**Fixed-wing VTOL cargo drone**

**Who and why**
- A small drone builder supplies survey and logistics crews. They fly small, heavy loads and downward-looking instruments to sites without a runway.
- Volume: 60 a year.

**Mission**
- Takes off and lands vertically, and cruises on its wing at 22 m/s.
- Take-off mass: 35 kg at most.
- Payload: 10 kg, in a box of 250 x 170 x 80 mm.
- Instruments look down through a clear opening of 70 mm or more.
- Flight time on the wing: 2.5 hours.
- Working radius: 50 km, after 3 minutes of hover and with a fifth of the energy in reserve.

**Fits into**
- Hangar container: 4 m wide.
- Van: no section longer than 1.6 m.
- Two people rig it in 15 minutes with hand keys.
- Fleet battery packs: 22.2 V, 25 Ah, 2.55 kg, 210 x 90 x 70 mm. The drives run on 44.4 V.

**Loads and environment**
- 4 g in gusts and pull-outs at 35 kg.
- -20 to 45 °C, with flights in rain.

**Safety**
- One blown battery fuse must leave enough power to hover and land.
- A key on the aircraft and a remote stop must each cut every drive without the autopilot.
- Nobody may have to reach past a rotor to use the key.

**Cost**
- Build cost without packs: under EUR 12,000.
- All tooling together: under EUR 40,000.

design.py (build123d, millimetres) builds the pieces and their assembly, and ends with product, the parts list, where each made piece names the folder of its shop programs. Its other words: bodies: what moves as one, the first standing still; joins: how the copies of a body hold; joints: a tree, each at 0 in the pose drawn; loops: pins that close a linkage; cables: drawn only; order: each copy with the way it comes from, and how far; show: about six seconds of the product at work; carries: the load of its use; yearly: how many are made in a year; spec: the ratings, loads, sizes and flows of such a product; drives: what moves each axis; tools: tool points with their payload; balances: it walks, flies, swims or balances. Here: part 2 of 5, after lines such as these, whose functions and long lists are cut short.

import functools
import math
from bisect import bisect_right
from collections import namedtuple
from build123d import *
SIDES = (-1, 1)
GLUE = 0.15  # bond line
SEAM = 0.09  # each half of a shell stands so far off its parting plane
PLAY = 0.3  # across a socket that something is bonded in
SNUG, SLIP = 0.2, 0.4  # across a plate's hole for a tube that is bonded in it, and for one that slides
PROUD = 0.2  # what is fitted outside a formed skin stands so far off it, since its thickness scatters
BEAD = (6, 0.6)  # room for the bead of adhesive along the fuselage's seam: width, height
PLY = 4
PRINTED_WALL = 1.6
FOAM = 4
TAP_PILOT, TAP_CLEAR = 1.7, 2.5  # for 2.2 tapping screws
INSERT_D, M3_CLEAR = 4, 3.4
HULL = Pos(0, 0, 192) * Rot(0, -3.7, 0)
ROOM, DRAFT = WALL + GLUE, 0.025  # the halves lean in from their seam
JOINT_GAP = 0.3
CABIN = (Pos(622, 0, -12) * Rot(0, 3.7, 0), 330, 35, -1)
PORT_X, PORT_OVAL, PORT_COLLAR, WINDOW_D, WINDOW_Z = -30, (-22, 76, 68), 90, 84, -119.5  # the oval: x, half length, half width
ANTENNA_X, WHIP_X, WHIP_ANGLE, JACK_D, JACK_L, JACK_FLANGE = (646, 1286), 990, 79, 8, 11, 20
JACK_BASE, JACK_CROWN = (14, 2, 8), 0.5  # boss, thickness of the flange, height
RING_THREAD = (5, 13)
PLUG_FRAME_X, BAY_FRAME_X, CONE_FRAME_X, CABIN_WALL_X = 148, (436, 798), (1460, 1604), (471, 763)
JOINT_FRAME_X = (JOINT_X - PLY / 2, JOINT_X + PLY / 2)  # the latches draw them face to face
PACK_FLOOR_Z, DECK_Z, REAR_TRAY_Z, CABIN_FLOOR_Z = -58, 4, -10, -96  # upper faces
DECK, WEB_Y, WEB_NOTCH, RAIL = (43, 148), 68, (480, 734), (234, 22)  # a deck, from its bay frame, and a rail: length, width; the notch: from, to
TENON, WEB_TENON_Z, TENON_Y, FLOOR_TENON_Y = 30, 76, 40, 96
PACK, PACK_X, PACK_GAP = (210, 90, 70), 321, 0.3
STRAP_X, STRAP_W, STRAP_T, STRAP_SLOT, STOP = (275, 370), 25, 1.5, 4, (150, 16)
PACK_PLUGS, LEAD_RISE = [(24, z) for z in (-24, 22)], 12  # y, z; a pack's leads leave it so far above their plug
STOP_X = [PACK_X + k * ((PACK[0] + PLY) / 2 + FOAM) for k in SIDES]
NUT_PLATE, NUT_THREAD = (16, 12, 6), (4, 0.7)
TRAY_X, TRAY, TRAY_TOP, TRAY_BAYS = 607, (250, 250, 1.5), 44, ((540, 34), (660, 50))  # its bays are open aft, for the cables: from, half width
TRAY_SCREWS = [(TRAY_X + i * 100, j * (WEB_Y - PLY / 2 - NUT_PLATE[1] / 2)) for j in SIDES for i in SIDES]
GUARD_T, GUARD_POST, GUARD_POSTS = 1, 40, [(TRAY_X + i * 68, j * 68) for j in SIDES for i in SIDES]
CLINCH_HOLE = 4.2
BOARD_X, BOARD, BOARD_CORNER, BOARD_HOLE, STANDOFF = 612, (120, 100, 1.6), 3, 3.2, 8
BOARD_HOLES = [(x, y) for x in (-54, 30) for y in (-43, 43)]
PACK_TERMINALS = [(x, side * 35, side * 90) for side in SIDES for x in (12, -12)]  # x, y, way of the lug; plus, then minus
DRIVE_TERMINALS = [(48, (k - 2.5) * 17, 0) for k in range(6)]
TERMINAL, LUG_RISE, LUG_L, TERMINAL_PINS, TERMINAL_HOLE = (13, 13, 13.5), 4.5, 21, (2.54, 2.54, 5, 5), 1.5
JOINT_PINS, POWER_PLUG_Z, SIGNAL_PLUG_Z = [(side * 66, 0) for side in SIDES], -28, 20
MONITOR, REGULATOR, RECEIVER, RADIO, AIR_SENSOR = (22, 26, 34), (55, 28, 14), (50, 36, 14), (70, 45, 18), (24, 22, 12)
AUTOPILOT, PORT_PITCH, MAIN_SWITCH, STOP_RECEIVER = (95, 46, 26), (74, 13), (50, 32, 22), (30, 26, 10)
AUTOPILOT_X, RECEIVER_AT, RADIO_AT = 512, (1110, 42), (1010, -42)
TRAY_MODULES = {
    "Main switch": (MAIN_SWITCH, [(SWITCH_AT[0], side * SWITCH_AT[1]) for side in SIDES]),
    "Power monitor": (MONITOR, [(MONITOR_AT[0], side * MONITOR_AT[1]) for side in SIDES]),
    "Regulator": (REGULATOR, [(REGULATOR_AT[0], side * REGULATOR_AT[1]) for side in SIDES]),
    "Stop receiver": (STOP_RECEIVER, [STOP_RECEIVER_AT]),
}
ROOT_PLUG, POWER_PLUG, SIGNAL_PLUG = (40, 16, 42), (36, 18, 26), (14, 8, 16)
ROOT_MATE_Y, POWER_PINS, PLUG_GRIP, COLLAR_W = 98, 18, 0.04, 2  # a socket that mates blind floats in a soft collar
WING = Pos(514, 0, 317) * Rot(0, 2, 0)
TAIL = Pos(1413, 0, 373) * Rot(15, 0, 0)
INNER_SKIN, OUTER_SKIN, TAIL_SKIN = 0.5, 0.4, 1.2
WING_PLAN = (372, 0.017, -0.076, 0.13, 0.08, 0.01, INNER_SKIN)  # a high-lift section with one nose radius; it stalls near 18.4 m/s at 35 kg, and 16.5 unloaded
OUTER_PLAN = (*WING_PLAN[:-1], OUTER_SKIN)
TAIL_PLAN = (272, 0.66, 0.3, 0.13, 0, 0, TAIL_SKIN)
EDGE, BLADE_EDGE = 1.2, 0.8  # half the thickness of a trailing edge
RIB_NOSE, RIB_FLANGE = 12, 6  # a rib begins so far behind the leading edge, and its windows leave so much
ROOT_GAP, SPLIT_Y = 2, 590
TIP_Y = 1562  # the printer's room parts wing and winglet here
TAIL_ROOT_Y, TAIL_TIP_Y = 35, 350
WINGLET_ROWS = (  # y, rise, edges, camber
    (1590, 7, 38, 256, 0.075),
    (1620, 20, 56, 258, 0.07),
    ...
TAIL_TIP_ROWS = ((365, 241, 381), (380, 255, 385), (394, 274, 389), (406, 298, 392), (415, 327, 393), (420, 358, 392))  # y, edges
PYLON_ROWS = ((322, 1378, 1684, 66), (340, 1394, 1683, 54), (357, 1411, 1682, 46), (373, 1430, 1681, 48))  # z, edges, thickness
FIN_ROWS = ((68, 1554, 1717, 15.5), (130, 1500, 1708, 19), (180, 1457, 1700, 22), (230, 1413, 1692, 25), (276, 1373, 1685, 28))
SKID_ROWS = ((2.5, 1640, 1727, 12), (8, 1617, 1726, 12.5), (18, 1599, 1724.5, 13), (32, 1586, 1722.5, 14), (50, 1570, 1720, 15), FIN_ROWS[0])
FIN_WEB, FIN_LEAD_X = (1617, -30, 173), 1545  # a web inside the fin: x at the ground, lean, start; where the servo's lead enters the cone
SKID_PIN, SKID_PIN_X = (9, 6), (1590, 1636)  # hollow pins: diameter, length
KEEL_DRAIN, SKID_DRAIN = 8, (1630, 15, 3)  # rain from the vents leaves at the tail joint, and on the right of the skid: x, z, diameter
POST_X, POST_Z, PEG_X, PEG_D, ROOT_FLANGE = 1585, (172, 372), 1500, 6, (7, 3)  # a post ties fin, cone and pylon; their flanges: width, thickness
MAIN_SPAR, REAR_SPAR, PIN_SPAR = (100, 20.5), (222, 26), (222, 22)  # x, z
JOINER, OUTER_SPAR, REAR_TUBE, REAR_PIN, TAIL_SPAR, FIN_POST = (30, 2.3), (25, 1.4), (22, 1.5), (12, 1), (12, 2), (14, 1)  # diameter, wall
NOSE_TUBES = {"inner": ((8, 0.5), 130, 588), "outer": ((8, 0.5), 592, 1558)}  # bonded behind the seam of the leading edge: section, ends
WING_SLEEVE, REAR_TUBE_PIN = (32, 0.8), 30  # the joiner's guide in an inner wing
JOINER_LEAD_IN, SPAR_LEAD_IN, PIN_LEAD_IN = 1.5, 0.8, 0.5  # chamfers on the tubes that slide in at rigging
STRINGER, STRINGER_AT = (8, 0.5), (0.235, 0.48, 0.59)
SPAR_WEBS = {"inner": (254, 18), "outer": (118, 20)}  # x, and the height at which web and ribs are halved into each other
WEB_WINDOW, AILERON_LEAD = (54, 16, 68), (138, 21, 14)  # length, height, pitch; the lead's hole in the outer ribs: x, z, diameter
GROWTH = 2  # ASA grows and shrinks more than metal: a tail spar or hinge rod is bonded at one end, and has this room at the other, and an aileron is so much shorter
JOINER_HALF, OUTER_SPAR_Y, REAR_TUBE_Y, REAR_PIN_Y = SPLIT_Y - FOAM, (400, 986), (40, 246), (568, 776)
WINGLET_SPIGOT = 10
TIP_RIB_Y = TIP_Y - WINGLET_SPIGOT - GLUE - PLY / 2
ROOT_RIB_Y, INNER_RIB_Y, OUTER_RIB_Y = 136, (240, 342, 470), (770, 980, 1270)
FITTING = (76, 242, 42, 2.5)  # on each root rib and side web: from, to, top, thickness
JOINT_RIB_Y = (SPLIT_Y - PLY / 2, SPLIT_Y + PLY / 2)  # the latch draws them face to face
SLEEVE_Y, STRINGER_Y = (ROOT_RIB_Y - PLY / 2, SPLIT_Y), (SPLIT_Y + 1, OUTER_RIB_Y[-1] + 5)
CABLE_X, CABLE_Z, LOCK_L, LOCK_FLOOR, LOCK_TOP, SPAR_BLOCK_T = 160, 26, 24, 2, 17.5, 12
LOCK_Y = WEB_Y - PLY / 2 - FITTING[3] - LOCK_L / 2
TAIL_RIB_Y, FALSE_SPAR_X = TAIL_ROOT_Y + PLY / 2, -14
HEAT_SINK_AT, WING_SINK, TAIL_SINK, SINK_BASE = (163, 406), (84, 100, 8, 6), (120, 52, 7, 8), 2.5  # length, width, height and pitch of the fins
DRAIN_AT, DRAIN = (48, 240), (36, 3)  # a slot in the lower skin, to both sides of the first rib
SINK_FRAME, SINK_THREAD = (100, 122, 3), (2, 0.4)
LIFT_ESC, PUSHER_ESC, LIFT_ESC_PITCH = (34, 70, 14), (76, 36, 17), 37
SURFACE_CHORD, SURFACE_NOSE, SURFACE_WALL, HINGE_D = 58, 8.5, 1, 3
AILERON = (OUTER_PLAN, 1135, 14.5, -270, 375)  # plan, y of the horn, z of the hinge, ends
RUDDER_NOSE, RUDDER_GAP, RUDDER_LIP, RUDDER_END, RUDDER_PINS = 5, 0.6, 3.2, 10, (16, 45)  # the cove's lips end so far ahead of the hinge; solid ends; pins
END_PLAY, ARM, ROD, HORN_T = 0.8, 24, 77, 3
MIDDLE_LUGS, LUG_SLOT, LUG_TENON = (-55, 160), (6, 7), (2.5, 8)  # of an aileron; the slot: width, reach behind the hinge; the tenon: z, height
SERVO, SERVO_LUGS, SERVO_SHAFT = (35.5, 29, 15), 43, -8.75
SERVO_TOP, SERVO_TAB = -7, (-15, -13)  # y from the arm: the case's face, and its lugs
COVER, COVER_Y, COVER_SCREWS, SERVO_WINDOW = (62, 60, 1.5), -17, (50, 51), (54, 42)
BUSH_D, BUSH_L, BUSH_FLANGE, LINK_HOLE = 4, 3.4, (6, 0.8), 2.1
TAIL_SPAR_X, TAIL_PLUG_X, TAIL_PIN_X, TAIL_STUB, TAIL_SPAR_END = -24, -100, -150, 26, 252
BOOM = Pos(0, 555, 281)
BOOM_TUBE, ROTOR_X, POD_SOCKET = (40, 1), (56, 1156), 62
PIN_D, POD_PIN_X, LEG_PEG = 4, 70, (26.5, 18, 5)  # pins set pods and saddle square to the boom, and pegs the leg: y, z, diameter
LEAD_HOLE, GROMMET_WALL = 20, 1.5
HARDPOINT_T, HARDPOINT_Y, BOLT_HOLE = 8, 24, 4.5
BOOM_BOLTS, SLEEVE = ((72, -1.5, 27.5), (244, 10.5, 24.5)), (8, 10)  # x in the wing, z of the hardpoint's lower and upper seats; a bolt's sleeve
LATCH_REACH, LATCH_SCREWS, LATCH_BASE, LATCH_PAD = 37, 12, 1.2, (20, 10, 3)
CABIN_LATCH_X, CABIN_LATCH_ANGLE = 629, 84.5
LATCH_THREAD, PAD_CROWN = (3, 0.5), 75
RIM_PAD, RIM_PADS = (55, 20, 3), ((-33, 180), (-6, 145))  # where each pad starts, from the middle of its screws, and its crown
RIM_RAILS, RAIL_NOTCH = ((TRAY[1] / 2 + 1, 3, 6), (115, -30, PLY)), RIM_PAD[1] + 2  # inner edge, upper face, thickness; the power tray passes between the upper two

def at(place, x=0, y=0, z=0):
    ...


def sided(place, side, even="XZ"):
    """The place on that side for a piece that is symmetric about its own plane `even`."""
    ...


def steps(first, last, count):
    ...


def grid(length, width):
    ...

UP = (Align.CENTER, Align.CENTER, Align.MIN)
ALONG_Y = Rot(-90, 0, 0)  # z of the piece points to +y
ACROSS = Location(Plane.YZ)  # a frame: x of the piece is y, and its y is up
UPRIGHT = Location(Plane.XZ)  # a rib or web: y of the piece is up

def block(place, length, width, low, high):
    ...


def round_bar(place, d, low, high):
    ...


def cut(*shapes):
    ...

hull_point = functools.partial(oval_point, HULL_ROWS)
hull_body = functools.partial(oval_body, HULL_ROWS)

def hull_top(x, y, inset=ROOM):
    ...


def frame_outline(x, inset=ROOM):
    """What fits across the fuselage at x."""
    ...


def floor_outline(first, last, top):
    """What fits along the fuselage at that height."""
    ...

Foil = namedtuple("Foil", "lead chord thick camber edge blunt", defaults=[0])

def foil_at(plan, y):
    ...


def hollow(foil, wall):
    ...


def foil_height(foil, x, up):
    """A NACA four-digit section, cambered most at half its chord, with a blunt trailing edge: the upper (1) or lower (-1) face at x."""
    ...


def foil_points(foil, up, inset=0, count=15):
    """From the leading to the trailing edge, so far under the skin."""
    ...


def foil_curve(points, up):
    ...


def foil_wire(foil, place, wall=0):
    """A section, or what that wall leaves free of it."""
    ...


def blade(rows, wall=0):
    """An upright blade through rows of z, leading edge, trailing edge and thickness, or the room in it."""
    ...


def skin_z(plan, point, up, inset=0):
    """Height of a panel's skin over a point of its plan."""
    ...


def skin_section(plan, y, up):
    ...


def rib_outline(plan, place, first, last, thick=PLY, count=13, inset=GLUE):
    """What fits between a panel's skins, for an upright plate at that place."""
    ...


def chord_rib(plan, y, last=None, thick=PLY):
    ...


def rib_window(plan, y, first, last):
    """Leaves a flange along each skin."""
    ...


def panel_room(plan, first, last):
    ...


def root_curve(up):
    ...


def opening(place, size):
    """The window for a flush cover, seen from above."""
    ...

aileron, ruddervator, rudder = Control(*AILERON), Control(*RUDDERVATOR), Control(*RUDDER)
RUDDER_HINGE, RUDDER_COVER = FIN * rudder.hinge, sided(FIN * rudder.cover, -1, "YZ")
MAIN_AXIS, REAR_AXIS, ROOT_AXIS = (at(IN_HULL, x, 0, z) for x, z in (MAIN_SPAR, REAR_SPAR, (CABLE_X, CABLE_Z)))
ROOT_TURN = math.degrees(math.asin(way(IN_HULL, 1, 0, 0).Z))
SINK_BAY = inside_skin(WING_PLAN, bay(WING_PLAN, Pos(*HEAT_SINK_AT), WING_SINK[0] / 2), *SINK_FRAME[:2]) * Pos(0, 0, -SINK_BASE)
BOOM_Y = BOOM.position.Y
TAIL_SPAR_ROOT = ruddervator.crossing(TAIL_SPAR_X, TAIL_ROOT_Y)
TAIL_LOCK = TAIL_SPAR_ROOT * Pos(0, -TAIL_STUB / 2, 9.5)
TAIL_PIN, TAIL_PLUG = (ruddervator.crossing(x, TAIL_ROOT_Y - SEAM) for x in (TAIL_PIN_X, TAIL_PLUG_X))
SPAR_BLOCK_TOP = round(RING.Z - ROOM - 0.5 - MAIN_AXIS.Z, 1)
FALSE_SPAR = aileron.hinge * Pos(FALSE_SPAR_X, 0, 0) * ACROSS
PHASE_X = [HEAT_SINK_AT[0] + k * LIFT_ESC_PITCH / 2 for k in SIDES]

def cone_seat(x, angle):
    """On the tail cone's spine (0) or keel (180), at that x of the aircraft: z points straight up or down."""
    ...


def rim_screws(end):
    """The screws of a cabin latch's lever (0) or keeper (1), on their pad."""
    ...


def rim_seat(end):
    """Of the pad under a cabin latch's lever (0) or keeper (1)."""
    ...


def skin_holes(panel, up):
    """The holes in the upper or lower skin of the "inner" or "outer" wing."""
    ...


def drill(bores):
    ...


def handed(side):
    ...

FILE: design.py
def make_antenna_base():
    """Its crowned face is bonded under the skin."""
    boss, flange, high = JACK_BASE
    with BuildPart() as base:
        with BuildSketch(Plane.XZ):
            Polygon((0, 0), (JACK_D / 2 + 1, 0), (JACK_FLANGE / 2, JACK_CROWN), (JACK_FLANGE / 2, flange), (boss / 2, flange), (boss / 2, high), (0, high), align=None)
        revolve(axis=Axis.Z)
        Hole(JACK_D / 2)
    return base.part


# ---------------------------------------------------------------- frames and floors


def plate(outline):
    extrude(outline.sketch, PLY / 2, both=True)


def plug_hole(plug, longer=0, collar=0):
    RectangleRounded(plug[0] + PLAY + longer + 2 * collar, plug[1] + PLAY + 2 * collar, 2.1 + collar, mode=Mode.SUBTRACT)


def make_collar(plug):
    """Bonded between a socket and its frame; it gives where the tubes or dowels of the joint have play."""
    with BuildPart() as collar:
        with BuildSketch() as outline:
            RectangleRounded(plug[0] + 2 * COLLAR_W + GLUE, plug[1] + 2 * COLLAR_W + GLUE, 2 + COLLAR_W)
            RectangleRounded(*plug[:2], 2, mode=Mode.SUBTRACT)
        plate(outline)
    return collar.part


def window(x0, x1, y0, y1, corner=8):
    with Locations(((x0 + x1) / 2, (y0 + y1) / 2)):
        RectangleRounded(abs(x1 - x0), abs(y1 - y0), corner, mode=Mode.SUBTRACT)


def bores(points, d):
    with Locations(points):
        Circle(d / 2, mode=Mode.SUBTRACT)


def tenons(points, turn=0):
    with Locations(points):
        Rectangle(PLY, TENON, rotation=turn)


def mortises(points, turn=0):
    with Locations(points):
        Rectangle(PLY + PLAY, TENON + PLAY, rotation=turn, mode=Mode.SUBTRACT)


def rail_notches(end):
    """In both edges of a bay frame (0) or a cabin wall (1)."""
    inner, top, thick = RIM_RAILS[end]
    with Locations([(side * (inner + TENON / 2), top - thick / 2) for side in SIDES]):
        Rectangle(TENON + PLAY, thick + PLAY, mode=Mode.SUBTRACT)


def ears(module, x, y, turn=0):
    """The places of a cased module's two screws."""
    return [Pos(x, y) * Rot(0, 0, turn) * Pos(0, k * (module[1] / 2 + 4)) for k in SIDES]


def make_plug_frame():
    with BuildPart() as frame:
        with BuildSketch() as outline:
            add(frame_outline(PLUG_FRAME_X))
            window(-150, 150, 42, 150, 1)
            for side in SIDES:
                with Locations([(side * y, z) for y, z in PACK_PLUGS]):
                    plug_hole(POWER_PLUG)
                window(side * 60, side * 88, -32, 32)
                mortises([(side * TENON_Y, PACK_FLOOR_Z - PLY / 2)], 90)
            bores(ears(AIR_SENSOR, 0, 0), M3_CLEAR)
        plate(outline)
    return frame.part


def make_bay_frame(end):
    with BuildPart() as frame:
        with BuildSketch() as outline:
            add(frame_outline(BAY_FRAME_X[end]))
            window(-56, 56, 12, 106, 14)
            rail_notches(0)
            for side in SIDES:
                window(side * 7, side * 72, -98, -22, 24)
                window(side * 82, side * 116, 0, 50, 10)
                bores([(side * 14, hull_point(BAY_FRAME_X[end], 180, ROOM).Z)], 12)  # lets rain run to the cabin's gap
                mortises([(side * WEB_Y, WEB_TENON_Z)])
                mortises([(side * TENON_Y, DECK_Z - PLY / 2)] + [(side * FLOOR_TENON_Y, PACK_FLOOR_Z - PLY / 2)] * (1 - end), 90)
        plate(outline)
    return frame.part


def keel_drain(x):
    bores([(0, hull_point(x, 180, ROOM).Z)], KEEL_DRAIN)


def make_joint_frame(end):
    with BuildPart() as frame:
        with BuildSketch() as outline:
            add(frame_outline(JOINT_FRAME_X[end] - JOINT_GAP * (1 - end)))
            with Locations((0, POWER_PLUG_Z)):
                plug_hole(POWER_PLUG, collar=COLLAR_W * (1 - end))
            with Locations((0, SIGNAL_PLUG_Z)):
                plug_hole(SIGNAL_PLUG, collar=COLLAR_W * (1 - end))
            bores(JOINT_PINS, 8 + (SLIP, SNUG)[end])
            window(-38, 38, -72, -48, 11)
            if end:
                keel_drain(JOINT_FRAME_X[end])
            for side in SIDES:
                window(side * 18, side * 48, 2, 44, 12)
        plate(outline)
    return frame.part


def make_cone_frame(end):
    with BuildPart() as frame:
        with BuildSketch() as outline:
            add(frame_outline(CONE_FRAME_X[end]))
            add(frame_outline(CONE_FRAME_X[end], 14), mode=Mode.SUBTRACT)
            keel_drain(CONE_FRAME_X[end])
        plate(outline)
    return frame.part


def make_pack_floor():
    edge = PACK[1] + PACK_GAP / 2
    with BuildPart() as floor:
        with BuildSketch() as outline:
            add(floor_outline(PLUG_FRAME_X + PLY / 2, BAY_FRAME_X[0] - PLY / 2, PACK_FLOOR_Z))
            for side in SIDES:
                for x in STRAP_X:
                    window(x - STRAP_W / 2 - 2, x + STRAP_W / 2 + 2, side * edge, side * (edge + STRAP_SLOT), 1)
                tenons([(PLUG_FRAME_X, side * TENON_Y), (BAY_FRAME_X[0], side * FLOOR_TENON_Y)])
                mortises([(x, side * TENON_Y) for x in STOP_X])
                for x in (243, 322, 402):
                    window(x - 15, x + 15, side * 14, side * 66, 12)
        plate(outline)
    return floor.part


def make_pack_keel():
    """Props the packs' floor on the belly seam; the straps pass through its notches."""
    first, last, top = PLUG_FRAME_X + PLY / 2, BAY_FRAME_X[0] - PLY / 2, PACK_FLOOR_Z - PLY
    with BuildPart() as keel:
        with BuildSketch() as outline:
            with BuildLine():
                belly = Spline([(x, hull_point(x, 179, ROOM).Z) for x in steps(first, last, 9)])
                Polyline(belly @ 1, (last, top), (first, top), belly @ 0)
            make_face()
            for x in STRAP_X:
                window(x - STRAP_W / 2 - 2, x + STRAP_W / 2 + 2, top - STRAP_SLOT, top + STRAP_SLOT, 2)
        plate(outline)
    return keel.part


def make_pack_stop():
    with BuildPart() as stop:
        with BuildSketch() as outline:
            RectangleRounded(*STOP, 2)
            tenons([(side * TENON_Y, -(STOP[1] + PLY) / 2) for side in SIDES], 90)
        plate(outline)
    return stop.part


def make_pack_cushion():
    """On a stop's face; it takes up the packs' scatter in length."""
    with BuildPart() as cushion:
        with BuildSketch():
            RectangleRounded(*STOP, 2)
        extrude(amount=FOAM / 2, both=True)
    return cushion.part


def make_deck():
    """Reaches from a bay frame, at x = 0, under both side webs, and takes the tongue of a cabin wall."""
    (length, width), wall = DECK, CABIN_WALL_X[0] - BAY_FRAME_X[0]
    with BuildPart() as deck:
        with BuildSketch() as outline:
            with Locations((length / 2 + PLY / 4, 0)):
                Rectangle(length - PLY / 2, width)
            window(wall - 2.8, wall + 2.8, -30.5, 30.5, 0.5)
            tenons([(0, side * TENON_Y) for side in SIDES])
        plate(outline)
    return deck.part


def make_tray_rail():
    """The lower flange of a side web, along its notch. The power tray is screwed under it."""
    with BuildPart() as rail:
        with BuildSketch() as outline:
            with Locations((0, 3)):
                RectangleRounded(*RAIL, 3)
            bores([(x - TRAY_X, 0) for x, _ in TRAY_SCREWS[:2]], BOLT_HOLE)
        plate(outline)
    return rail.part


def make_nut_plate():
    with BuildPart() as nut_plate:
        with BuildSketch():
            RectangleRounded(*NUT_PLATE[:2], 1.5)
            bores([(0, 0)], NUT_THREAD[0])
        extrude(amount=NUT_PLATE[2])
    return nut_plate.part


def make_side_web():
    """Stands on both decks and carries the wing tubes and the root socket. The power tray hangs in its notch."""
    first, last = BAY_FRAME_X[0] + PLY / 2, BAY_FRAME_X[1] - PLY / 2
    with BuildPart() as web:
        with BuildSketch() as outline:
            with BuildLine():
                top = Spline([(x, hull_top(x, WEB_Y + PLY / 2)) for x in steps(last, first, 7)])
                Polyline(top @ 1, (first, DECK_Z), (last, DECK_Z), top @ 0)
            make_face()
            tenons([(x, WEB_TENON_Z) for x in BAY_FRAME_X])
            bores([(MAIN_AXIS.X, MAIN_AXIS.Z)], JOINER[0] + SLIP)
            bores([(REAR_AXIS.X, REAR_AXIS.Z)], REAR_TUBE[0] + SLIP)
            with Locations(Pos(ROOT_AXIS.X, ROOT_AXIS.Z) * Rot(0, 0, ROOT_TURN)):
                plug_hole(ROOT_PLUG, collar=COLLAR_W)
            window(*WEB_NOTCH, -20, TRAY_TOP + PLY)
            window(458, 566, 68, 102, 16)
            window(752, 780, 22, 62, 12)
        plate(outline)
    return web.part


def make_damper():
    with BuildPart() as damper:
        with BuildSketch():
            RectangleRounded(*AUTOPILOT[:2], 4)
        extrude(amount=FOAM)
    return damper.part


def make_rear_tray():
    with BuildPart() as tray:
        with BuildSketch() as outline:
            add(floor_outline(BAY_FRAME_X[1] + PLY / 2, JOINT_FRAME_X[0] - PLY / 2, REAR_TRAY_Z))
            window(818, 956, -102, 102, 24)
            window(972, 1072, 4, 88, 16)  # a spanner reaches the nuts through these three
            window(1052, 1078, -84, -8, 10)
            window(1146, 1186, -68, 68, 14)
            bores(ears(RADIO, *RADIO_AT) + [p for side in SIDES for p in ears(RECEIVER, RECEIVER_AT[0], side * RECEIVER_AT[1])], M3_CLEAR)
        plate(outline)
    return tray.part


def cabin_rim(x):
    return at(CABIN[0], x - CABIN[0].position.X).Z


def make_cabin_wall(end):
    """An end of the cabin; its tongue enters the deck, and the latches draw its shoulders up against it."""
    x = CABIN_WALL_X[end]
    with BuildPart() as wall:
        with BuildSketch() as outline:
            add(frame_outline(x))
            window(-160, 160, cabin_rim(x) - 10, 160, 1)
            rail_notches(1)
            with Locations((0, DECK_Z)):
                RectangleRounded(60, 50, 2, align=(Align.CENTER, Align.MAX))
            with Locations((0, DECK_Z - PLY)):
                RectangleRounded(84, 46, 3, align=(Align.CENTER, Align.MAX))
        plate(outline)
    return wall.part


def make_cabin_floor():
    with BuildPart() as floor:
        with BuildSketch() as outline:
            add(floor_outline(CABIN_WALL_X[0] + PLY / 2, CABIN_WALL_X[1] - PLY / 2, CABIN_FLOOR_Z))
            bores([(at(CABIN[0], PORT_X, 0, WINDOW_Z).X, 0)], WINDOW_D)
            with Locations([(620 + x, y) for x, y in grid(170, 110)]):
                SlotOverall(30, 5, mode=Mode.SUBTRACT)
        plate(outline)
    return floor.part


def make_latch_pad():
    with BuildPart() as pad:
        with BuildSketch():
            RectangleRounded(*LATCH_PAD[:2], 2)
            bores([(k * LATCH_SCREWS / 2, 0) for k in SIDES], LATCH_THREAD[0])
        extrude(amount=-LATCH_PAD[2])
    return pad.part


def make_crowned_pad():
    """Under a keeper at the tail joint, rolled to the fuselage's curve."""
    length, width, thick = LATCH_PAD
    angle = math.degrees(length / (PAD_CROWN - thick / 2))
    with BuildPart() as pad:
        with BuildSketch(Pos(0, 0, -PAD_CROWN) * Rot(0, -angle / 2, 0) * ACROSS), Locations((0, PAD_CROWN - thick / 2)):
            Rectangle(width, thick)
        revolve(axis=Axis((0, 0, -PAD_CROWN), (0, 1, 0)), revolution_arc=angle)
        with Locations([(k * LATCH_SCREWS / 2, 0) for k in SIDES]):
            Hole(LATCH_THREAD[0] / 2)
    return pad.part


def make_rim_pad(end):
    """Under a cabin latch's lever (0) or keeper (1), rolled to the fuselage's curve."""
    (length, width, thick), (start, crown) = RIM_PAD, RIM_PADS[end]
    with BuildPart() as pad:
        with BuildSketch(Pos(0, 0, -crown) * Rot(0, math.degrees(start / crown), 0) * ACROSS), Locations((0, crown - thick / 2)):
            Rectangle(width, thick)
        revolve(axis=Axis((0, 0, -crown), (0, 1, 0)), revolution_arc=math.degrees(length / (crown - thick / 2)))
        with Locations(rim_screws(end)):
            Hole(LATCH_THREAD[0] / 2)
    return pad.part


def make_rim_rail(end):
    """Along the fuselage's sill (0) or the cabin's rim (1), let into the frames or walls at both ends. The latch's pad bears in its notch."""
    (first, last), (inner, top, thick), crown = (BAY_FRAME_X, CABIN_WALL_X)[end], RIM_RAILS[end], RIM_PADS[end][1]
    axis = at(rim_seat(end), z=-crown)
    pad = axis.Y + min(math.sqrt((crown - RIM_PAD[2]) ** 2 - (z - axis.Z) ** 2) for z in (top, top - thick))
    with BuildPart() as rail:
        with BuildSketch():
            add(floor_outline(first - PLY / 2, last + PLY / 2, top))
            split(bisect_by=Plane.XZ.offset(-inner), keep=Keep.BOTTOM)
            window(CABIN_LATCH_X - RAIL_NOTCH / 2, CABIN_LATCH_X + RAIL_NOTCH / 2, pad - GLUE, 160, 0.5)
        extrude(amount=thick / 2, both=True)
    return rail.part


def make_power_tray():
    """The power board, its modules and the autopilot hang under it, out of the drips. With cabin and guard off, a straight driver reaches every lug and screw."""
    with BuildPart() as tray:
        with BuildSketch() as outline:
            with Locations((TRAY_X, 0)):
                Rectangle(*TRAY[:2])
            for x, half in TRAY_BAYS:
                with Locations((x, 0)):
                    Rectangle(TRAY[0], 2 * half, align=(Align.MIN, Align.CENTER), mode=Mode.SUBTRACT)
            fillet(outline.vertices(), 5)
            bores(TRAY_SCREWS, BOLT_HOLE)
            bores([(BOARD_X + x, y) for x, y in BOARD_HOLES] + GUARD_POSTS, CLINCH_HOLE)
            bores([ear for size, points in TRAY_MODULES.values() for point in points for ear in ears(size, *point)], CLINCH_HOLE)
        extrude(amount=TRAY[2])
    return tray.part


def make_guard():
    """The cabin's ceiling: it keeps cargo and fingers off the live lugs."""
    with BuildPart() as guard:
        with BuildSketch():
            with Locations((TRAY_X, 0)):
                RectangleRounded(TRAY[0], TRAY[1] - 22, 12)
            bores(GUARD_POSTS, BOARD_HOLE)
        extrude(amount=-GUARD_T)
    return guard.part


def make_power_board():
    with BuildPart() as board:
        with BuildSketch():
            RectangleRounded(*BOARD[:2], BOARD_CORNER)
            bores(BOARD_HOLES, BOARD_HOLE)
            with Locations([(x, y) for x, y, _ in PACK_TERMINALS + DRIVE_TERMINALS]), GridLocations(*TERMINAL_PINS):
                Circle(TERMINAL_HOLE / 2, mode=Mode.SUBTRACT)
        extrude(amount=BOARD[2])
    return board.part


def make_spar_block():
    """Hangs the aircraft by its wing joiner from the balance ring."""
    with BuildPart() as spar_block:
        with BuildSketch() as outline:
            Circle(JOINER[0] / 2 + 6.5)
            Rectangle(18, SPAR_BLOCK_TOP, align=(Align.CENTER, Align.MIN))
            fillet([v for v in outline.vertices() if 5 < v.Y < JOINER[0]], 6)
            bores([(0, 0)], JOINER[0] + SLIP)
        extrude(amount=SPAR_BLOCK_T / 2, both=True)
        (d, depth), top = RING_THREAD, Pos(0, SPAR_BLOCK_TOP, 0) * ALONG_Y
        cut(round_bar(top, d, -depth, 0), round_bar(top, d - 0.8, -depth - 2, 0))
    return spar_block.part


def make_wing_lock():
    """The inner wing's rear tube stops on its floor, where a screw passes through both and locks the wing on."""
    floor = REAR_TUBE_Y[0] - LOCK_Y
    with BuildPart() as lock:
        with BuildSketch(Plane.XZ.offset(-LOCK_L / 2)):
            RectangleRounded(32, 2 * LOCK_TOP, 6)
        extrude(amount=LOCK_L + LOCK_FLOOR)
        cut(round_bar(ALONG_Y, REAR_TUBE[0] + SLIP + 0.1, floor, LOCK_L))
        chamfer(lock.edges().filter_by(GeomType.CIRCLE).group_by(SortBy.RADIUS)[-1].sort_by(Axis.Y)[-1], 0.6)
        cut(round_bar(ALONG_Y, 14, -LOCK_L, 0), round_bar(Pos(), 5, -LOCK_TOP, 6 - LOCK_TOP), round_bar(Pos(), BOLT_HOLE, -LOCK_TOP, LOCK_TOP))
    return lock.part


# ---------------------------------------------------------------- wing and tail panels

PANELS = {"inner": (WING_PLAN, 40, SPLIT_Y - SEAM), "outer": (OUTER_PLAN, SPLIT_Y + SEAM, TIP_Y - SEAM), "tail": (TAIL_PLAN, TAIL_ROOT_Y, TAIL_TIP_Y - SEAM)}


def skin_windows(panel, up):
    """What is cut out of a skin, seen from above."""
    if panel != "inner":
        control = aileron if panel == "outer" else ruddervator
        return [control.notch().face()] + [opening(control.cover, COVER).face()] * (up < 0)
    with BuildSketch() as root:
        with BuildLine():
            curve = Spline(root_curve(up))
            fore, aft = curve @ 0, curve @ 1
            Polyline(aft, aft + (20, 0), (aft.X + 20, 20), (fore.X - 20, 20), fore - (20, 0), fore)
        make_face()
    with BuildSketch() as slots:
        with Locations((HEAT_SINK_AT[0], BOOM_Y)):
            RectangleRounded(LIFT_ESC_PITCH + 22, 20, 6)
        with Locations(DRAIN_AT):
            SlotOverall(*DRAIN, rotation=90)
    return [root.face()] + [opening(SINK_BAY, WING_SINK).face(), *slots.sketch.faces()] * (up < 0)


@functools.cache
def make_skin(panel, up, side):
    plan, first, last = PANELS[panel]
    with BuildPart() as skin:
        loft([skin_section(plan, y, up) for y in (first, last)], ruled=True)
        for outline in skin_windows(panel, up):
            extrude(outline.moved(Pos(0, 0, -30)), 100, dir=(0, 0, 1), mode=Mode.SUBTRACT)
        drill(skin_holes(panel, up))
        handed(side)
    return skin.part


def halving(panel):
    """A rib's slot for the spar web, open at the top."""
    x, z = SPAR_WEBS[panel]
    with Locations((x, z)):
        Rectangle(PLY + SNUG, 60, align=(Align.CENTER, Align.MIN), mode=Mode.SUBTRACT)


def stringer_point(share, y):
    """On a stringer's axis."""
    lead, chord = foil_at(OUTER_PLAN, y)[:2]
    point = Vector(lead + share * chord, y)
    return point + Vector(0, 0, skin_z(OUTER_PLAN, point, 1, OUTER_SKIN + GLUE / 2 + STRINGER[0] / 2))


def stringer_notches(y):
    for point in (stringer_point(share, y) for share in STRINGER_AT):
        with Locations((point.X, point.Z + 10)):
            SlotCenterToCenter(20, STRINGER[0] + PLAY, rotation=90, mode=Mode.SUBTRACT)


def make_root_rib():
    """A slot takes the rear tube's cross pin, and so turns its lock hole upright."""
    with BuildPart() as rib:
        with BuildSketch() as outline:
            add(chord_rib(WING_PLAN, ROOT_RIB_Y))
            bores([MAIN_SPAR], WING_SLEEVE[0] + SNUG)
            bores([REAR_SPAR], REAR_TUBE[0] + SNUG)
            with Locations(REAR_SPAR):
                Rectangle(REAR_TUBE_PIN + 1, PIN_D + 0.1, mode=Mode.SUBTRACT)
            with Locations((CABLE_X, CABLE_Z)):
                plug_hole(ROOT_PLUG)
            rib_window(WING_PLAN, ROOT_RIB_Y, 34, 68)
            halving("inner")
        plate(outline)
    return rib.part


def make_wing_fitting(tube):
    """Bonded on a side web, round the joiner, or on a root rib, round its sleeve."""
    first, last, top, thick = FITTING
    with BuildPart() as fitting:
        with BuildSketch() as outline:
            add(rib_outline(WING_PLAN, Pos(0, ROOT_RIB_Y + PLY, 0) * UPRIGHT, first, last, count=7))
            window(0, 300, top, 80, 1)
            fillet(outline.vertices(), 3)
            bores([MAIN_SPAR], tube[0] + SNUG)
            bores([REAR_SPAR], REAR_TUBE[0] + SNUG)
            with Locations((CABLE_X, CABLE_Z)):
                plug_hole(ROOT_PLUG, collar=COLLAR_W)
        extrude(amount=thick / 2, both=True)
    return fitting.part


def make_inner_rib(k):
    y = INNER_RIB_Y[k]
    with BuildPart() as rib:
        with BuildSketch() as outline:
            add(chord_rib(WING_PLAN, y))
            bores([MAIN_SPAR], WING_SLEEVE[0] + SNUG)
            halving("inner")
            rib_window(WING_PLAN, y, 36, 76)
            rib_window(WING_PLAN, y, 124, 202)
            if y < REAR_TUBE_Y[1]:
                bores([REAR_SPAR], REAR_TUBE[0] + SNUG)
            else:
                rib_window(WING_PLAN, y, 212, 242)
        plate(outline)
    return rib.part


def make_joint_rib(end):
    """Closes the inner (0) or the outer wing (1) at their joint."""
    with BuildPart() as rib:
        with BuildSketch() as outline:
            add(chord_rib((WING_PLAN, OUTER_PLAN)[end], JOINT_RIB_Y[end]))
            bores([MAIN_SPAR], (WING_SLEEVE, OUTER_SPAR)[end][0] + SNUG)
            bores([PIN_SPAR], REAR_PIN[0] + (SLIP, SNUG)[end])
            with Locations((CABLE_X, CABLE_Z)):
                plug_hole(SIGNAL_PLUG, collar=COLLAR_W * (1 - end))
            halving(("inner", "outer")[end])
            if end:
                stringer_notches(JOINT_RIB_Y[end])
        plate(outline)
    return rib.part


def make_outer_rib(k):
    y = OUTER_RIB_Y[k]
    ends_at = at(aileron.crossing(FALSE_SPAR_X - PLY / 2, y + PLY / 2)).X - 0.1 if k else None
    with BuildPart() as rib:
        with BuildSketch() as outline:
            add(chord_rib(OUTER_PLAN, y, ends_at))
            if y < OUTER_SPAR_Y[1]:
                bores([MAIN_SPAR], OUTER_SPAR[0] + SNUG)
            if y < REAR_PIN_Y[1]:
                bores([PIN_SPAR], REAR_PIN[0] + SNUG)
            rib_window(OUTER_PLAN, y, 46, 70)
            if y < AILERON[1]:
                bores([AILERON_LEAD[:2]], AILERON_LEAD[2])
            halving("outer")
            stringer_notches(y)
        plate(outline)
    return rib.part


def make_tip_rib():
    """Closes the wing at the winglet; the hinge rod is fed in through it."""
    with BuildPart() as rib:
        with BuildSketch() as outline:
            add(chord_rib(OUTER_PLAN, TIP_RIB_Y))
            rod = aileron.crossing(0, TIP_RIB_Y).position
            bores([(rod.X, rod.Z)], HINGE_D + 1)
            halving("outer")
        plate(outline)
    return rib.part


def make_spar_web(panel):
    """Bonded to both skins from end to end of a panel. Its slots space the ribs and hardpoints, and stand them square."""
    (x, z), plan = SPAR_WEBS[panel], PANELS[panel][0]
    ribs = (ROOT_RIB_Y, *INNER_RIB_Y, JOINT_RIB_Y[0]) if panel == "inner" else (JOINT_RIB_Y[1], *OUTER_RIB_Y, TIP_RIB_Y)
    slots = [(y, PLY) for y in ribs] + [(BOOM_Y + k * HARDPOINT_Y, HARDPOINT_T) for k in SIDES if panel == "inner"]
    length, high, pitch = WEB_WINDOW
    with BuildPart() as web:
        with BuildSketch() as outline:
            add(rib_outline(plan, Pos(x, 0, 0) * ACROSS, ribs[0] - PLY / 2, ribs[-1] + PLY / 2, count=6))
            for y, thick in slots:
                with Locations((y, z)):
                    Rectangle(thick + SNUG, 60, align=(Align.CENTER, Align.MAX), mode=Mode.SUBTRACT)
            for first, last in zip(ribs, ribs[1:]) if panel == "outer" else ():
                middle = Vector(x, (first + last) / 2)
                with Locations((middle.Y, sum(skin_z(plan, middle, up) for up in SIDES) / 2)), GridLocations(pitch, 0, int((last - first) // pitch), 1):
                    SlotOverall(length, high, mode=Mode.SUBTRACT)
        plate(outline)
    return web.part


def make_false_spar():
    """Closes the wing ahead of the aileron."""
    with BuildPart() as spar:
        with BuildSketch() as outline:
            add(rib_outline(OUTER_PLAN, FALSE_SPAR, aileron.inner - END_PLAY, aileron.outer + END_PLAY, count=4))
            with Locations([(y, LUG_TENON[0]) for y in MIDDLE_LUGS]):
                Rectangle(PLY + PLAY, LUG_TENON[1] + PLAY, mode=Mode.SUBTRACT)
        plate(outline)
    return spar.part

def make_hinge_lug(control, end):
    with BuildPart() as lug:
        with BuildSketch() as outline:
            add(rib_outline(control.plan, control.lugs[end], -38, 38, count=6))
            bores([(0, 0)], HINGE_D + SNUG)
            if control is ruddervator:
                bores([(TAIL_SPAR_X, 0)], TAIL_SPAR[0] + SLIP)
        plate(outline)
    return lug.part


def make_middle_lug():
    """Tenoned in the false spar."""
    (z, high), face, eye = LUG_TENON, FALSE_SPAR_X + PLY / 2, LUG_SLOT[1] - 2
    with BuildPart() as lug:
        with BuildSketch() as outline:
            Circle(eye)
            Polygon((face, z + high / 2 + 3), (face, z - high / 2 - 3), (0, -eye), (0, eye), align=None)
            with Locations((FALSE_SPAR_X, z)):
                Rectangle(PLY, high)
            bores([(0, 0)], HINGE_D + SNUG)
        plate(outline)
    return lug.part


def make_tail_root_rib():
    """Spar, pin and plug cross it at the hinge's sweep, so their holes are long."""
    stretch, skew = 1 / math.cos(ruddervator.sweep), PLY * math.tan(ruddervator.sweep)
    with BuildPart() as rib:
        with BuildSketch() as outline:
            add(chord_rib(TAIL_PLAN, TAIL_RIB_Y))
            for x, d in ((TAIL_SPAR_X, TAIL_SPAR[0]), (TAIL_PIN_X, 6)):
                with Locations((at(ruddervator.crossing(x, TAIL_RIB_Y)).X, 0)):
                    SlotOverall(d * stretch + skew + PLAY, d + SNUG, mode=Mode.SUBTRACT)
            with Locations((at(ruddervator.crossing(TAIL_PLUG_X, TAIL_RIB_Y)).X, 0)):
                plug_hole(SIGNAL_PLUG, SIGNAL_PLUG[0] * (stretch - 1) + skew)
            window(140, 180, -7, 7, 6)
        plate(outline)
    return rib.part


def make_hardpoint(k):
    """Takes the joiner's sleeve and two of the boom's bolts, and is tenoned in the spar web."""
    ((fore, *_), (aft, *_)), y = BOOM_BOLTS, BOOM_Y + k * HARDPOINT_Y
    with BuildPart() as hardpoint:
        with BuildSketch():
            add(rib_outline(WING_PLAN, Pos(0, y, 0) * UPRIGHT, fore - 8, aft + 8, HARDPOINT_T))
            for (x, low, high), out in zip(BOOM_BOLTS, SIDES):
                window(x - out * 8.5, x + out * 20, high, high + 20, 3.5)
                window(x - out * 8.5, x + out * 20, low - 20, low, 3.5)
            with Locations(SPAR_WEBS["inner"]):
                Rectangle(PLY, SPAR_WEBS["inner"][1] - BOOM_BOLTS[1][1], align=(Align.CENTER, Align.MAX))
            bores([MAIN_SPAR], WING_SLEEVE[0] + SNUG)
            bores([PIN_SPAR], REAR_PIN[0] + SNUG)
            rib_window(WING_PLAN, y, 122, 206)
        extrude(amount=HARDPOINT_T / 2, both=True)
        cut(*[round_bar(Pos(x, 0, 0) * ALONG_Y, BOLT_HOLE, -10, 50) for x, _, _ in BOOM_BOLTS])
    return hardpoint.part


def make_tube(tube, length, cross_holes=(), lead_in=0):
    """Along z from 0. Cross holes: z, diameter, whether they pass both walls, and their angle from y. Lead-in: the chamfer outside both ends."""
    d, wall = tube
    with BuildPart() as part:
        with BuildSketch():
            Circle(d / 2)
            Circle(d / 2 - wall, mode=Mode.SUBTRACT)
        extrude(amount=length)
        if lead_in:
            chamfer(part.edges().filter_by(GeomType.CIRCLE).group_by(SortBy.RADIUS)[-1], lead_in)
        for z, hole, through, turn in cross_holes:
            cut(round_bar(Pos(0, 0, z) * Rot(0, 0, turn) * ALONG_Y, hole, -d * through, d))
    return part.part


BOOM_START = ROTOR_X[0] + POD_SOCKET + GLUE
POD_PINS, SADDLE_PIN = (ROTOR_X[0] + POD_PIN_X, ROTOR_X[1] - POD_PIN_X), round(at(WING, BOOM_BOLTS[0][0]).X)
LEAD_X = [at(WING, x, 0, -22).X for x in PHASE_X]
# Cut tubes: section, length, cross holes, lead-in
TUBES = {
    "Wing joiner": (JOINER, 2 * JOINER_HALF, (), JOINER_LEAD_IN),
    "Wing sleeve": (WING_SLEEVE, SLEEVE_Y[1] - SLEEVE_Y[0], ()),
    "Stringer": (STRINGER, STRINGER_Y[1] - STRINGER_Y[0], ()),
    "Outer spar": (OUTER_SPAR, OUTER_SPAR_Y[1] - OUTER_SPAR_Y[0], (), SPAR_LEAD_IN),
    "Inner nose tube": (NOSE_TUBES["inner"][0], NOSE_TUBES["inner"][2] - NOSE_TUBES["inner"][1], ()),
    "Outer nose tube": (NOSE_TUBES["outer"][0], NOSE_TUBES["outer"][2] - NOSE_TUBES["outer"][1], ()),
    "Rear tube": (REAR_TUBE, REAR_TUBE_Y[1] - REAR_TUBE_Y[0], ((LOCK_Y - REAR_TUBE_Y[0], BOLT_HOLE, True, 0), (ROOT_RIB_Y - REAR_TUBE_Y[0], PIN_D + 0.05, True, 90)), SPAR_LEAD_IN),
    "Rear pin": (REAR_PIN, REAR_PIN_Y[1] - REAR_PIN_Y[0], (), PIN_LEAD_IN),
    "Tail spar": (TAIL_SPAR, TAIL_SPAR_END - (ruddervator.hinge.inverse() * TAIL_SPAR_ROOT).position.Y + TAIL_STUB, ((TAIL_STUB / 2, NUT_THREAD[0], True, 0),), SPAR_LEAD_IN),
    "Fin post": (FIN_POST, POST_Z[1] - POST_Z[0], ()),
    "Boom tube": (
        BOOM_TUBE,
        sum(ROTOR_X) - 2 * BOOM_START,
        [(x - BOOM_START, d, through, 0) for xs, d, through in ((LEAD_X, LEAD_HOLE, False), (POD_PINS, PIN_D + 0.1, True), ([SADDLE_PIN], PIN_D + 0.1, False)) for x in xs],
    ),
}


def make_joiner_buffer():
    """Keeps the joiner in the middle."""
    with BuildPart() as buffer:
        Cylinder(JOINER[0] / 2, FOAM, align=UP)
        Hole((OUTER_SPAR[0] + SNUG) / 2)
    return buffer.part


def make_hinge_rod(control):
    with BuildPart() as rod:
        Cylinder(HINGE_D / 2, control.length + 2 * (END_PLAY + PLY + GROWTH))
    return rod.part


def surface_section():
    """A round nose about the hinge, a web through the hinge's bore, and two flat faces."""
    with BuildSketch() as section:
        for inset, mode in ((0, Mode.ADD), (SURFACE_WALL, Mode.SUBTRACT)):
            r, tail = SURFACE_NOSE - inset, SURFACE_CHORD - 6 * inset
            lean = math.asin((SURFACE_NOSE - EDGE) / SURFACE_CHORD)
            x, y = r * math.sin(lean), r * math.cos(lean)
            end = y - (tail - x) * math.tan(lean)
            with BuildLine():
                ThreePointArc((x, y), (-r, 0), (x, -y))
                Polyline((x, -y), (tail, -end), (tail, end), (x, y))
            make_face(mode=mode)
        Rectangle(SURFACE_WALL, 2 * SURFACE_NOSE - SURFACE_WALL)
        Circle(HINGE_D / 2 + 1.2)
        bores([(0, 0)], HINGE_D + 0.2)
    return section.sketch


def lug_slots():
    """From the middle of an aileron."""
    return [y - (aileron.inner + aileron.outer) / 2 for y in MIDDLE_LUGS]


def make_surface(control):
    with BuildPart() as surface:
        extrude(Plane.XZ * surface_section(), (control.length - GROWTH * (control is aileron)) / 2, both=True)
        if control is aileron:
            with Locations([(LUG_SLOT[1], y, 0) for y in lug_slots()]):
                Box(SURFACE_CHORD, LUG_SLOT[0], 4 * SURFACE_NOSE, align=(Align.MAX, Align.CENTER, Align.CENTER), mode=Mode.SUBTRACT)
    return surface.part


def horn_foot():
    """Where a horn is bonded, seen from its hinge."""
    with BuildSketch(Rot(0, -math.degrees(math.asin((SURFACE_NOSE - EDGE) / SURFACE_CHORD)), 0) * Pos(17, 0, -SURFACE_NOSE - 0.1)) as foot:
        RectangleRounded(24, 14, 3)
    return foot.sketch


def make_horn():
    """Its foot is bonded to the surface's lower face."""
    with BuildPart() as horn:
        with BuildSketch(Plane.XZ):
            with Locations((0, -ARM)):
                Circle(4)
            Polygon((-3.8, 1.3 - ARM), (3, -2.6 - ARM), (24, -6.4), (5, -9), align=None)
            bores([(0, -ARM)], LINK_HOLE)
        extrude(amount=HORN_T / 2, both=True)
        extrude(horn_foot(), -1.6)
    return horn.part


def make_rudder():
    """From its horn, for which it has a seat. It is hollow between solid ends, which take the hinge pins."""

    def section(inset, chord):
        r, lean = RUDDER_NOSE - inset, math.asin((RUDDER_NOSE - BLADE_EDGE) / SURFACE_CHORD)
        x, y = r * math.sin(lean), r * math.cos(lean)
        end = y - (chord - x) * math.tan(lean)
        with BuildSketch(Plane.XZ.offset(-(rudder.inner + rudder.outer) / 2)) as outline:
            with BuildLine():
                ThreePointArc((x, y), (-r, 0), (x, -y))
                Polyline((x, -y), (chord, -end), (chord, end), (x, y))
            make_face()
        return outline.sketch

    with BuildPart() as blank:
        extrude(section(0, SURFACE_CHORD), rudder.length / 2, both=True)
        extrude(horn_foot().moved(Pos(0, 0, 0.1)), 5)
        extrude(section(1.2, SURFACE_CHORD - 16), rudder.length / 2 - RUDDER_END, both=True, mode=Mode.SUBTRACT)
        cut(*[round_bar(Pos(x, 0, 0) * ALONG_Y, d, rudder.inner, rudder.outer) for x, d in ((0, HINGE_D + SNUG), (10, 5))])
        mirror(about=Plane.XY, mode=Mode.REPLACE)
    return blank.part


def make_link_bush():
    with BuildPart() as bush:
        Cylinder(BUSH_D / 2, BUSH_L, align=UP)
        with Locations((0, 0, BUSH_L)):
            Cylinder(BUSH_FLANGE[0] / 2, BUSH_FLANGE[1], align=UP)
        Hole(LINK_HOLE / 2)
    return bush.part


def make_servo_cover():
    """Its two ribbed posts carry the servo; the arm swings through its slot."""
    post_y = SERVO_TAB[0] - COVER_Y
    with BuildPart() as cover:
        with BuildSketch():
            RectangleRounded(*COVER[:2], 4)
            bores(grid(*COVER_SCREWS), TAP_CLEAR)
            with Locations((0, -COVER_Y)):
                SlotOverall(48, HORN_T + 1.6, mode=Mode.SUBTRACT)
        extrude(amount=COVER[2])
        with Locations([(k * (SERVO_LUGS / 2 + 0.3), post_y, COVER[2]) for k in SIDES]):
            Box(7, 8, SERVO[2] - 2, align=(Align.CENTER, Align.MAX, Align.MIN))
        with Locations((0, 0, COVER[2])), GridLocations(SERVO_LUGS + 8.4, 0, 2, 1):
            Box(1.8, 39, 9, align=UP)
        cut(*[round_bar(Pos(k * SERVO_LUGS / 2, post_y, COVER[2] + SERVO[2] / 2) * ALONG_Y, TAP_PILOT, -9, 0) for k in SIDES])
    return cover.part


def bay_frame(plan, place, size, seat, deep, window_size, screws):
    """Bonded inside the lower skin: a flange that follows it, and a flat seat for the cover."""
    y = place.position.Y
    with BuildPart() as frame:
        add(block(place, size[0] + 10, size[1] + 10, -4, seat + 3) & panel_room(plan, y - 70, y + 70))
        with BuildSketch(place * Pos(0, 0, seat)):
            RectangleRounded(*size[:2], 4)
        extrude(amount=deep)
        with BuildSketch(place * Pos(0, 0, seat)):
            RectangleRounded(size[0] + 1, size[1] + 1, 4.5)
        extrude(amount=-8, mode=Mode.SUBTRACT)
        with BuildSketch(place):
            RectangleRounded(*window_size, 1.5)
            with Locations(screws):
                Circle(TAP_PILOT / 2)
        extrude(amount=12, mode=Mode.SUBTRACT)
    return frame.part


def make_servo_frame(control, side):
    with BuildPart() as frame:
        add(bay_frame(control.plan, control.cover, COVER, COVER[2], 5.5, SERVO_WINDOW, grid(*COVER_SCREWS)))
        handed(side)
    return frame.part


def sink_screws(sink):
    return grid(sink[0] - 12, sink[1] - 12)


def make_sink_frame():
    """Bonded inside the lower skin, it carries the heat sink and leads its heat into the skin."""
    with BuildPart() as frame:
        with BuildSketch():
            RectangleRounded(*SINK_FRAME[:2], 8)
            RectangleRounded(WING_SINK[0] - 9, LIFT_ESC[1] + 8, 1.5, mode=Mode.SUBTRACT)
            bores(sink_screws(WING_SINK), SINK_THREAD[0])
        extrude(amount=SINK_FRAME[2])
    return frame.part


def sink_fins(sink):
    """The fins run with the air; they stop short of the screws."""
    length, width, _, pitch = sink
    long = length > width
    count = (width - (4 if long else 26)) // pitch + 1
    with BuildSketch() as fins:
        with GridLocations(0, pitch, 1, count):
            SlotOverall(length - (26 if long else 4), 2)
    return fins.sketch


def make_heat_sink(sink):
    """The fins stand on z = 0 and point to -z."""
    with BuildPart() as heat_sink:
        with BuildSketch():
            RectangleRounded(*sink[:2], 4)
            bores(sink_screws(sink), TAP_CLEAR)
        extrude(amount=SINK_BASE)
        extrude(sink_fins(sink), -sink[2])
    return heat_sink.part


def make_winglet(side):
    root = foil_at(OUTER_PLAN, TIP_Y)._replace(edge=BLADE_EDGE)
    rows = [(TIP_Y + SEAM, 0, root)]
    for y, z, lead, trail, camber in WINGLET_ROWS:
        chord = trail - lead
        rows.append((y, z, Foil(lead, chord, chord * 0.125, chord * camber, BLADE_EDGE, root.blunt * chord * camber / root.camber)))
    middle = TIP_Y - WINGLET_SPIGOT + 6
    with BuildPart() as winglet:
        add(Solid.make_loft([foil_wire(foil, Pos(0, y, z)) for y, z, foil in rows]))
        room = Solid.make_loft([foil_wire(foil, Pos(0, y, z), PRINTED_WALL) for y, z, foil in rows[:-1]])
        cut(room.cut(block(Pos(root.chord, TIP_Y, 0), 600, 6, -50, 50)))
        spigot = Pos(0, middle, 0) * UPRIGHT
        extrude(chord_rib(OUTER_PLAN, middle, thick=12).moved(spigot), 6, both=True)
        for first, last in ((50, 104), (112, 166)):
            extrude(rib_outline(OUTER_PLAN, spigot, first, last, count=4, inset=RIB_FLANGE).moved(spigot), 9, both=True, mode=Mode.SUBTRACT)
        handed(side)
    return winglet.part


def make_tail_tip():
    rows = [(TAIL_TIP_Y + SEAM, foil_at(TAIL_PLAN, TAIL_TIP_Y))] + [(y, Foil(lead, trail - lead, (trail - lead) * TAIL_PLAN[3], 0, EDGE)) for y, lead, trail in TAIL_TIP_ROWS]
    socket = ruddervator.hinge * Pos(TAIL_SPAR_X, TAIL_SPAR_END, 0) * ALONG_Y
    with BuildPart() as tip:
        add(Solid.make_loft([foil_wire(foil, Pos(0, y, 0)) for y, foil in rows]))
        cut(Solid.make_loft([foil_wire(hollow(foil, 1.8), Pos(0, y - 0.5, 0)) for y, foil in rows[:-3]]).cut(block(socket, 17, 40, -40, 60)))
        cut(round_bar(socket, TAIL_SPAR[0] + SLIP, -40, GROWTH))
    return tip.part


def root_flange(rows):
    """What stays of a hollow blade next to the tail cone, to be bonded on it."""
    width, thick = ROOT_FLANGE
    return hull_body(1345, 1715, -thick).moved(HULL).cut(blade(rows, width) & block(Pos(PEG_X + 162, 0, 0), 300, 80, 0, 400))


def on_cone(angle):
    """Fits a blade to the tail cone's spine (0) or keel (180): its seat, relieved over the seam, a peg, and the post's bore."""
    cut(hull_body(1340, 1720, -PROUD).moved(HULL), round_bar(Pos(POST_X, 0, 0), FIN_POST[0] + PLAY, POST_Z[0] - 0.5, POST_Z[1] + 0.5))
    cut(hull_body(1350, 1710, -BEAD[1]).moved(HULL) & block(Pos(POST_X, 0, 0), 600, BEAD[0], 0, 400))
    add(round_bar(cone_seat(PEG_X, angle), PEG_D, -5, 2))


def post_web():
    return block(Pos(POST_X, 0, 0), FIN_POST[0] + 4, 80, POST_Z[0] - 3, POST_Z[1] + 3)


def make_pylon():
    """Bonded on the tail cone and the fin's post; each tail panel plugs into one of its two root faces."""

    def centre(y, wall):
        return Solid.make_loft([foil_wire(hollow(foil_at(TAIL_PLAN, y * abs(side)), wall), sided(TAIL * Pos(0, y, 0), side) if side else Pos(TAIL.position)) for side in (-1, 0, 1)], ruled=True)

    pin, spar, plug, lock = ([sided(TAIL * place, side) for side in SIDES] for place in (TAIL_PIN, TAIL_SPAR_ROOT, TAIL_PLUG, TAIL_LOCK))
    width, high = (size + 2 * COLLAR_W + PLAY for size in SIGNAL_PLUG[:2])
    with BuildPart() as pylon:
        add([centre(TAIL_ROOT_Y - PLAY, 0), blade(PYLON_ROWS)])
        bosses = [block(place, wide, 2 * reach, -16, 20) for places, wide, reach in ((pin, 11, 20), (spar, 18, 40), (plug, width + 4, 9)) for place in places] + [post_web()]
        cut(centre(TAIL_ROOT_Y - 4, PRINTED_WALL).cut(*bosses), blade(PYLON_ROWS, PRINTED_WALL).cut(*bosses, root_flange(PYLON_ROWS)))
        on_cone(0)
        for k in range(2):
            cut(round_bar(pin[k] * ALONG_Y, 6 + SNUG, -15.5, 15.5), round_bar(spar[k] * ALONG_Y, TAIL_SPAR[0] + SNUG, -TAIL_STUB - 0.5, TAIL_STUB + 0.5))
            cut(block(plug[k], width, 24, -high / 2, high / 2))
            cut(round_bar(lock[k], 10, 0, 12), round_bar(lock[k], BOLT_HOLE, -22, 0))
    return pylon.part


def round_rudder():
    """What stays solid in fin and skid: a spar ahead of the rudder, and a bearing at each of its ends."""
    first, last = rudder.inner - RUDDER_END, rudder.outer + 50
    return block(RUDDER_HINGE * Pos(40 - RUDDER_NOSE - RUDDER_GAP - PRINTED_WALL, (first + last) / 2, 0), 80, last - first, -20, 20)


def rudder_room():
    """The rudder's cove and end gaps, and the bores of its pins."""
    first, last, axis = rudder.inner - END_PLAY, rudder.outer + END_PLAY, RUDDER_HINGE * ALONG_Y
    gap = block(RUDDER_HINGE * Pos(40 - RUDDER_LIP, (first + last) / 2, 0), 80, last - first, -20, 20)
    return gap, round_bar(axis, 2 * (RUDDER_NOSE + RUDDER_GAP), first, last), round_bar(axis, HINGE_D + SNUG, first - RUDDER_PINS[0] / 2 + 2, last + 60)


def make_fin():
    """Bonded under the tail cone, and on a post that reaches through it; the aircraft's third foot. A low pad on its right carries the rudder's servo."""
    joint, (x, lean, start) = FIN_ROWS[0][0], FIN_WEB
    with BuildPart() as fin:
        for depth, flare in ((0, 4), (7, 10)):
            with BuildSketch(RUDDER_COVER * Pos(0, 0, depth)):
                RectangleRounded(COVER[0] + flare, COVER[1] + flare, 4 + flare / 2)
        loft()
        solid = block(Pos(x, 0, 0) * Rot(0, lean, 0), PRINTED_WALL, 40, start, 330), post_web(), root_flange(FIN_ROWS), round_rudder()
        add(blade(FIN_ROWS).cut(blade(FIN_ROWS, PRINTED_WALL).cut(*solid, block(Pos(SKID_PIN_X[0], 0, 0), 300, 40, 0, joint + SKID_PIN[1]))))
        with BuildSketch(RUDDER_COVER * Pos(0, 0, COVER[2])):
            RectangleRounded(COVER[0] + 1, COVER[1] + 1, 4.5)
        extrude(amount=-8, mode=Mode.SUBTRACT)
        with BuildSketch(RUDDER_COVER):
            RectangleRounded(*SERVO_WINDOW, 1.5)
            with Locations(grid(*COVER_SCREWS)):
                Circle(TAP_PILOT / 2)
        extrude(amount=12, mode=Mode.SUBTRACT)
        cut(*[round_bar(Pos(x, 0, joint), SKID_PIN[0] + 0.5, 0, SKID_PIN[1] + 1) for x in SKID_PIN_X])
        on_cone(180)
        cut(*rudder_room())
    return fin.part


def make_fin_skid():
    """The fin's wearing tip, whose heel carries the rudder's lower pin. The printer's room parts it from the fin"""
    joint, (d, length) = FIN_ROWS[0][0], SKID_PIN
    with BuildPart() as skid:
        add(blade(SKID_ROWS))
        cut((blade(SKID_ROWS, 2) & block(Pos(SKID_PIN_X[0], 0, 0), 300, 40, 14, joint - 3)).cut(round_rudder()), *rudder_room())
        add([round_bar(Pos(x, 0, joint), d, -1, length) for x in SKID_PIN_X])
        cut(*[round_bar(Pos(x, 0, joint), d / 2, -6, length) for x in SKID_PIN_X])
        cut(round_bar(Pos(SKID_DRAIN[0], 0, SKID_DRAIN[1]) * ALONG_Y, SKID_DRAIN[2], 0, 10))
    return skid.part


# ---------------------------------------------------------------- booms, in a frame on the boom's axis

TO_BOOM = BOOM.inverse() * WING
TUBE_BORE = round_bar(ACROSS, BOOM_TUBE[0] + PLAY, 300, 1000)


def under_wing():
    """All that lies above the wing's lower skin at the boom, on either side."""
    inner, outer = (foil_at(WING_PLAN, BOOM_Y + side * 35) for side in SIDES)
    points = [Vector(p.X, 0, min(p.Z, foil_height(outer, p.X, -1) - GLUE) - SEAM) for p in foil_points(inner, -1, -GLUE)]
    points[-1] -= Vector(0, 0, (inner.chord - outer.chord) * 0.15)
    curve = foil_curve(points, -1)
    corners = [points[-1], points[-1] + Vector(0, 0, 60), points[0] + Vector(0, 0, 60), points[0]]
    outline = Face(Wire([curve, *(Edge.make_line(a, b) for a, b in zip(corners, corners[1:]))]))
    return Solid.extrude(outline.moved(TO_BOOM * Pos(0, BOOM_Y - 50, 0)), Vector(0, 100, 0))
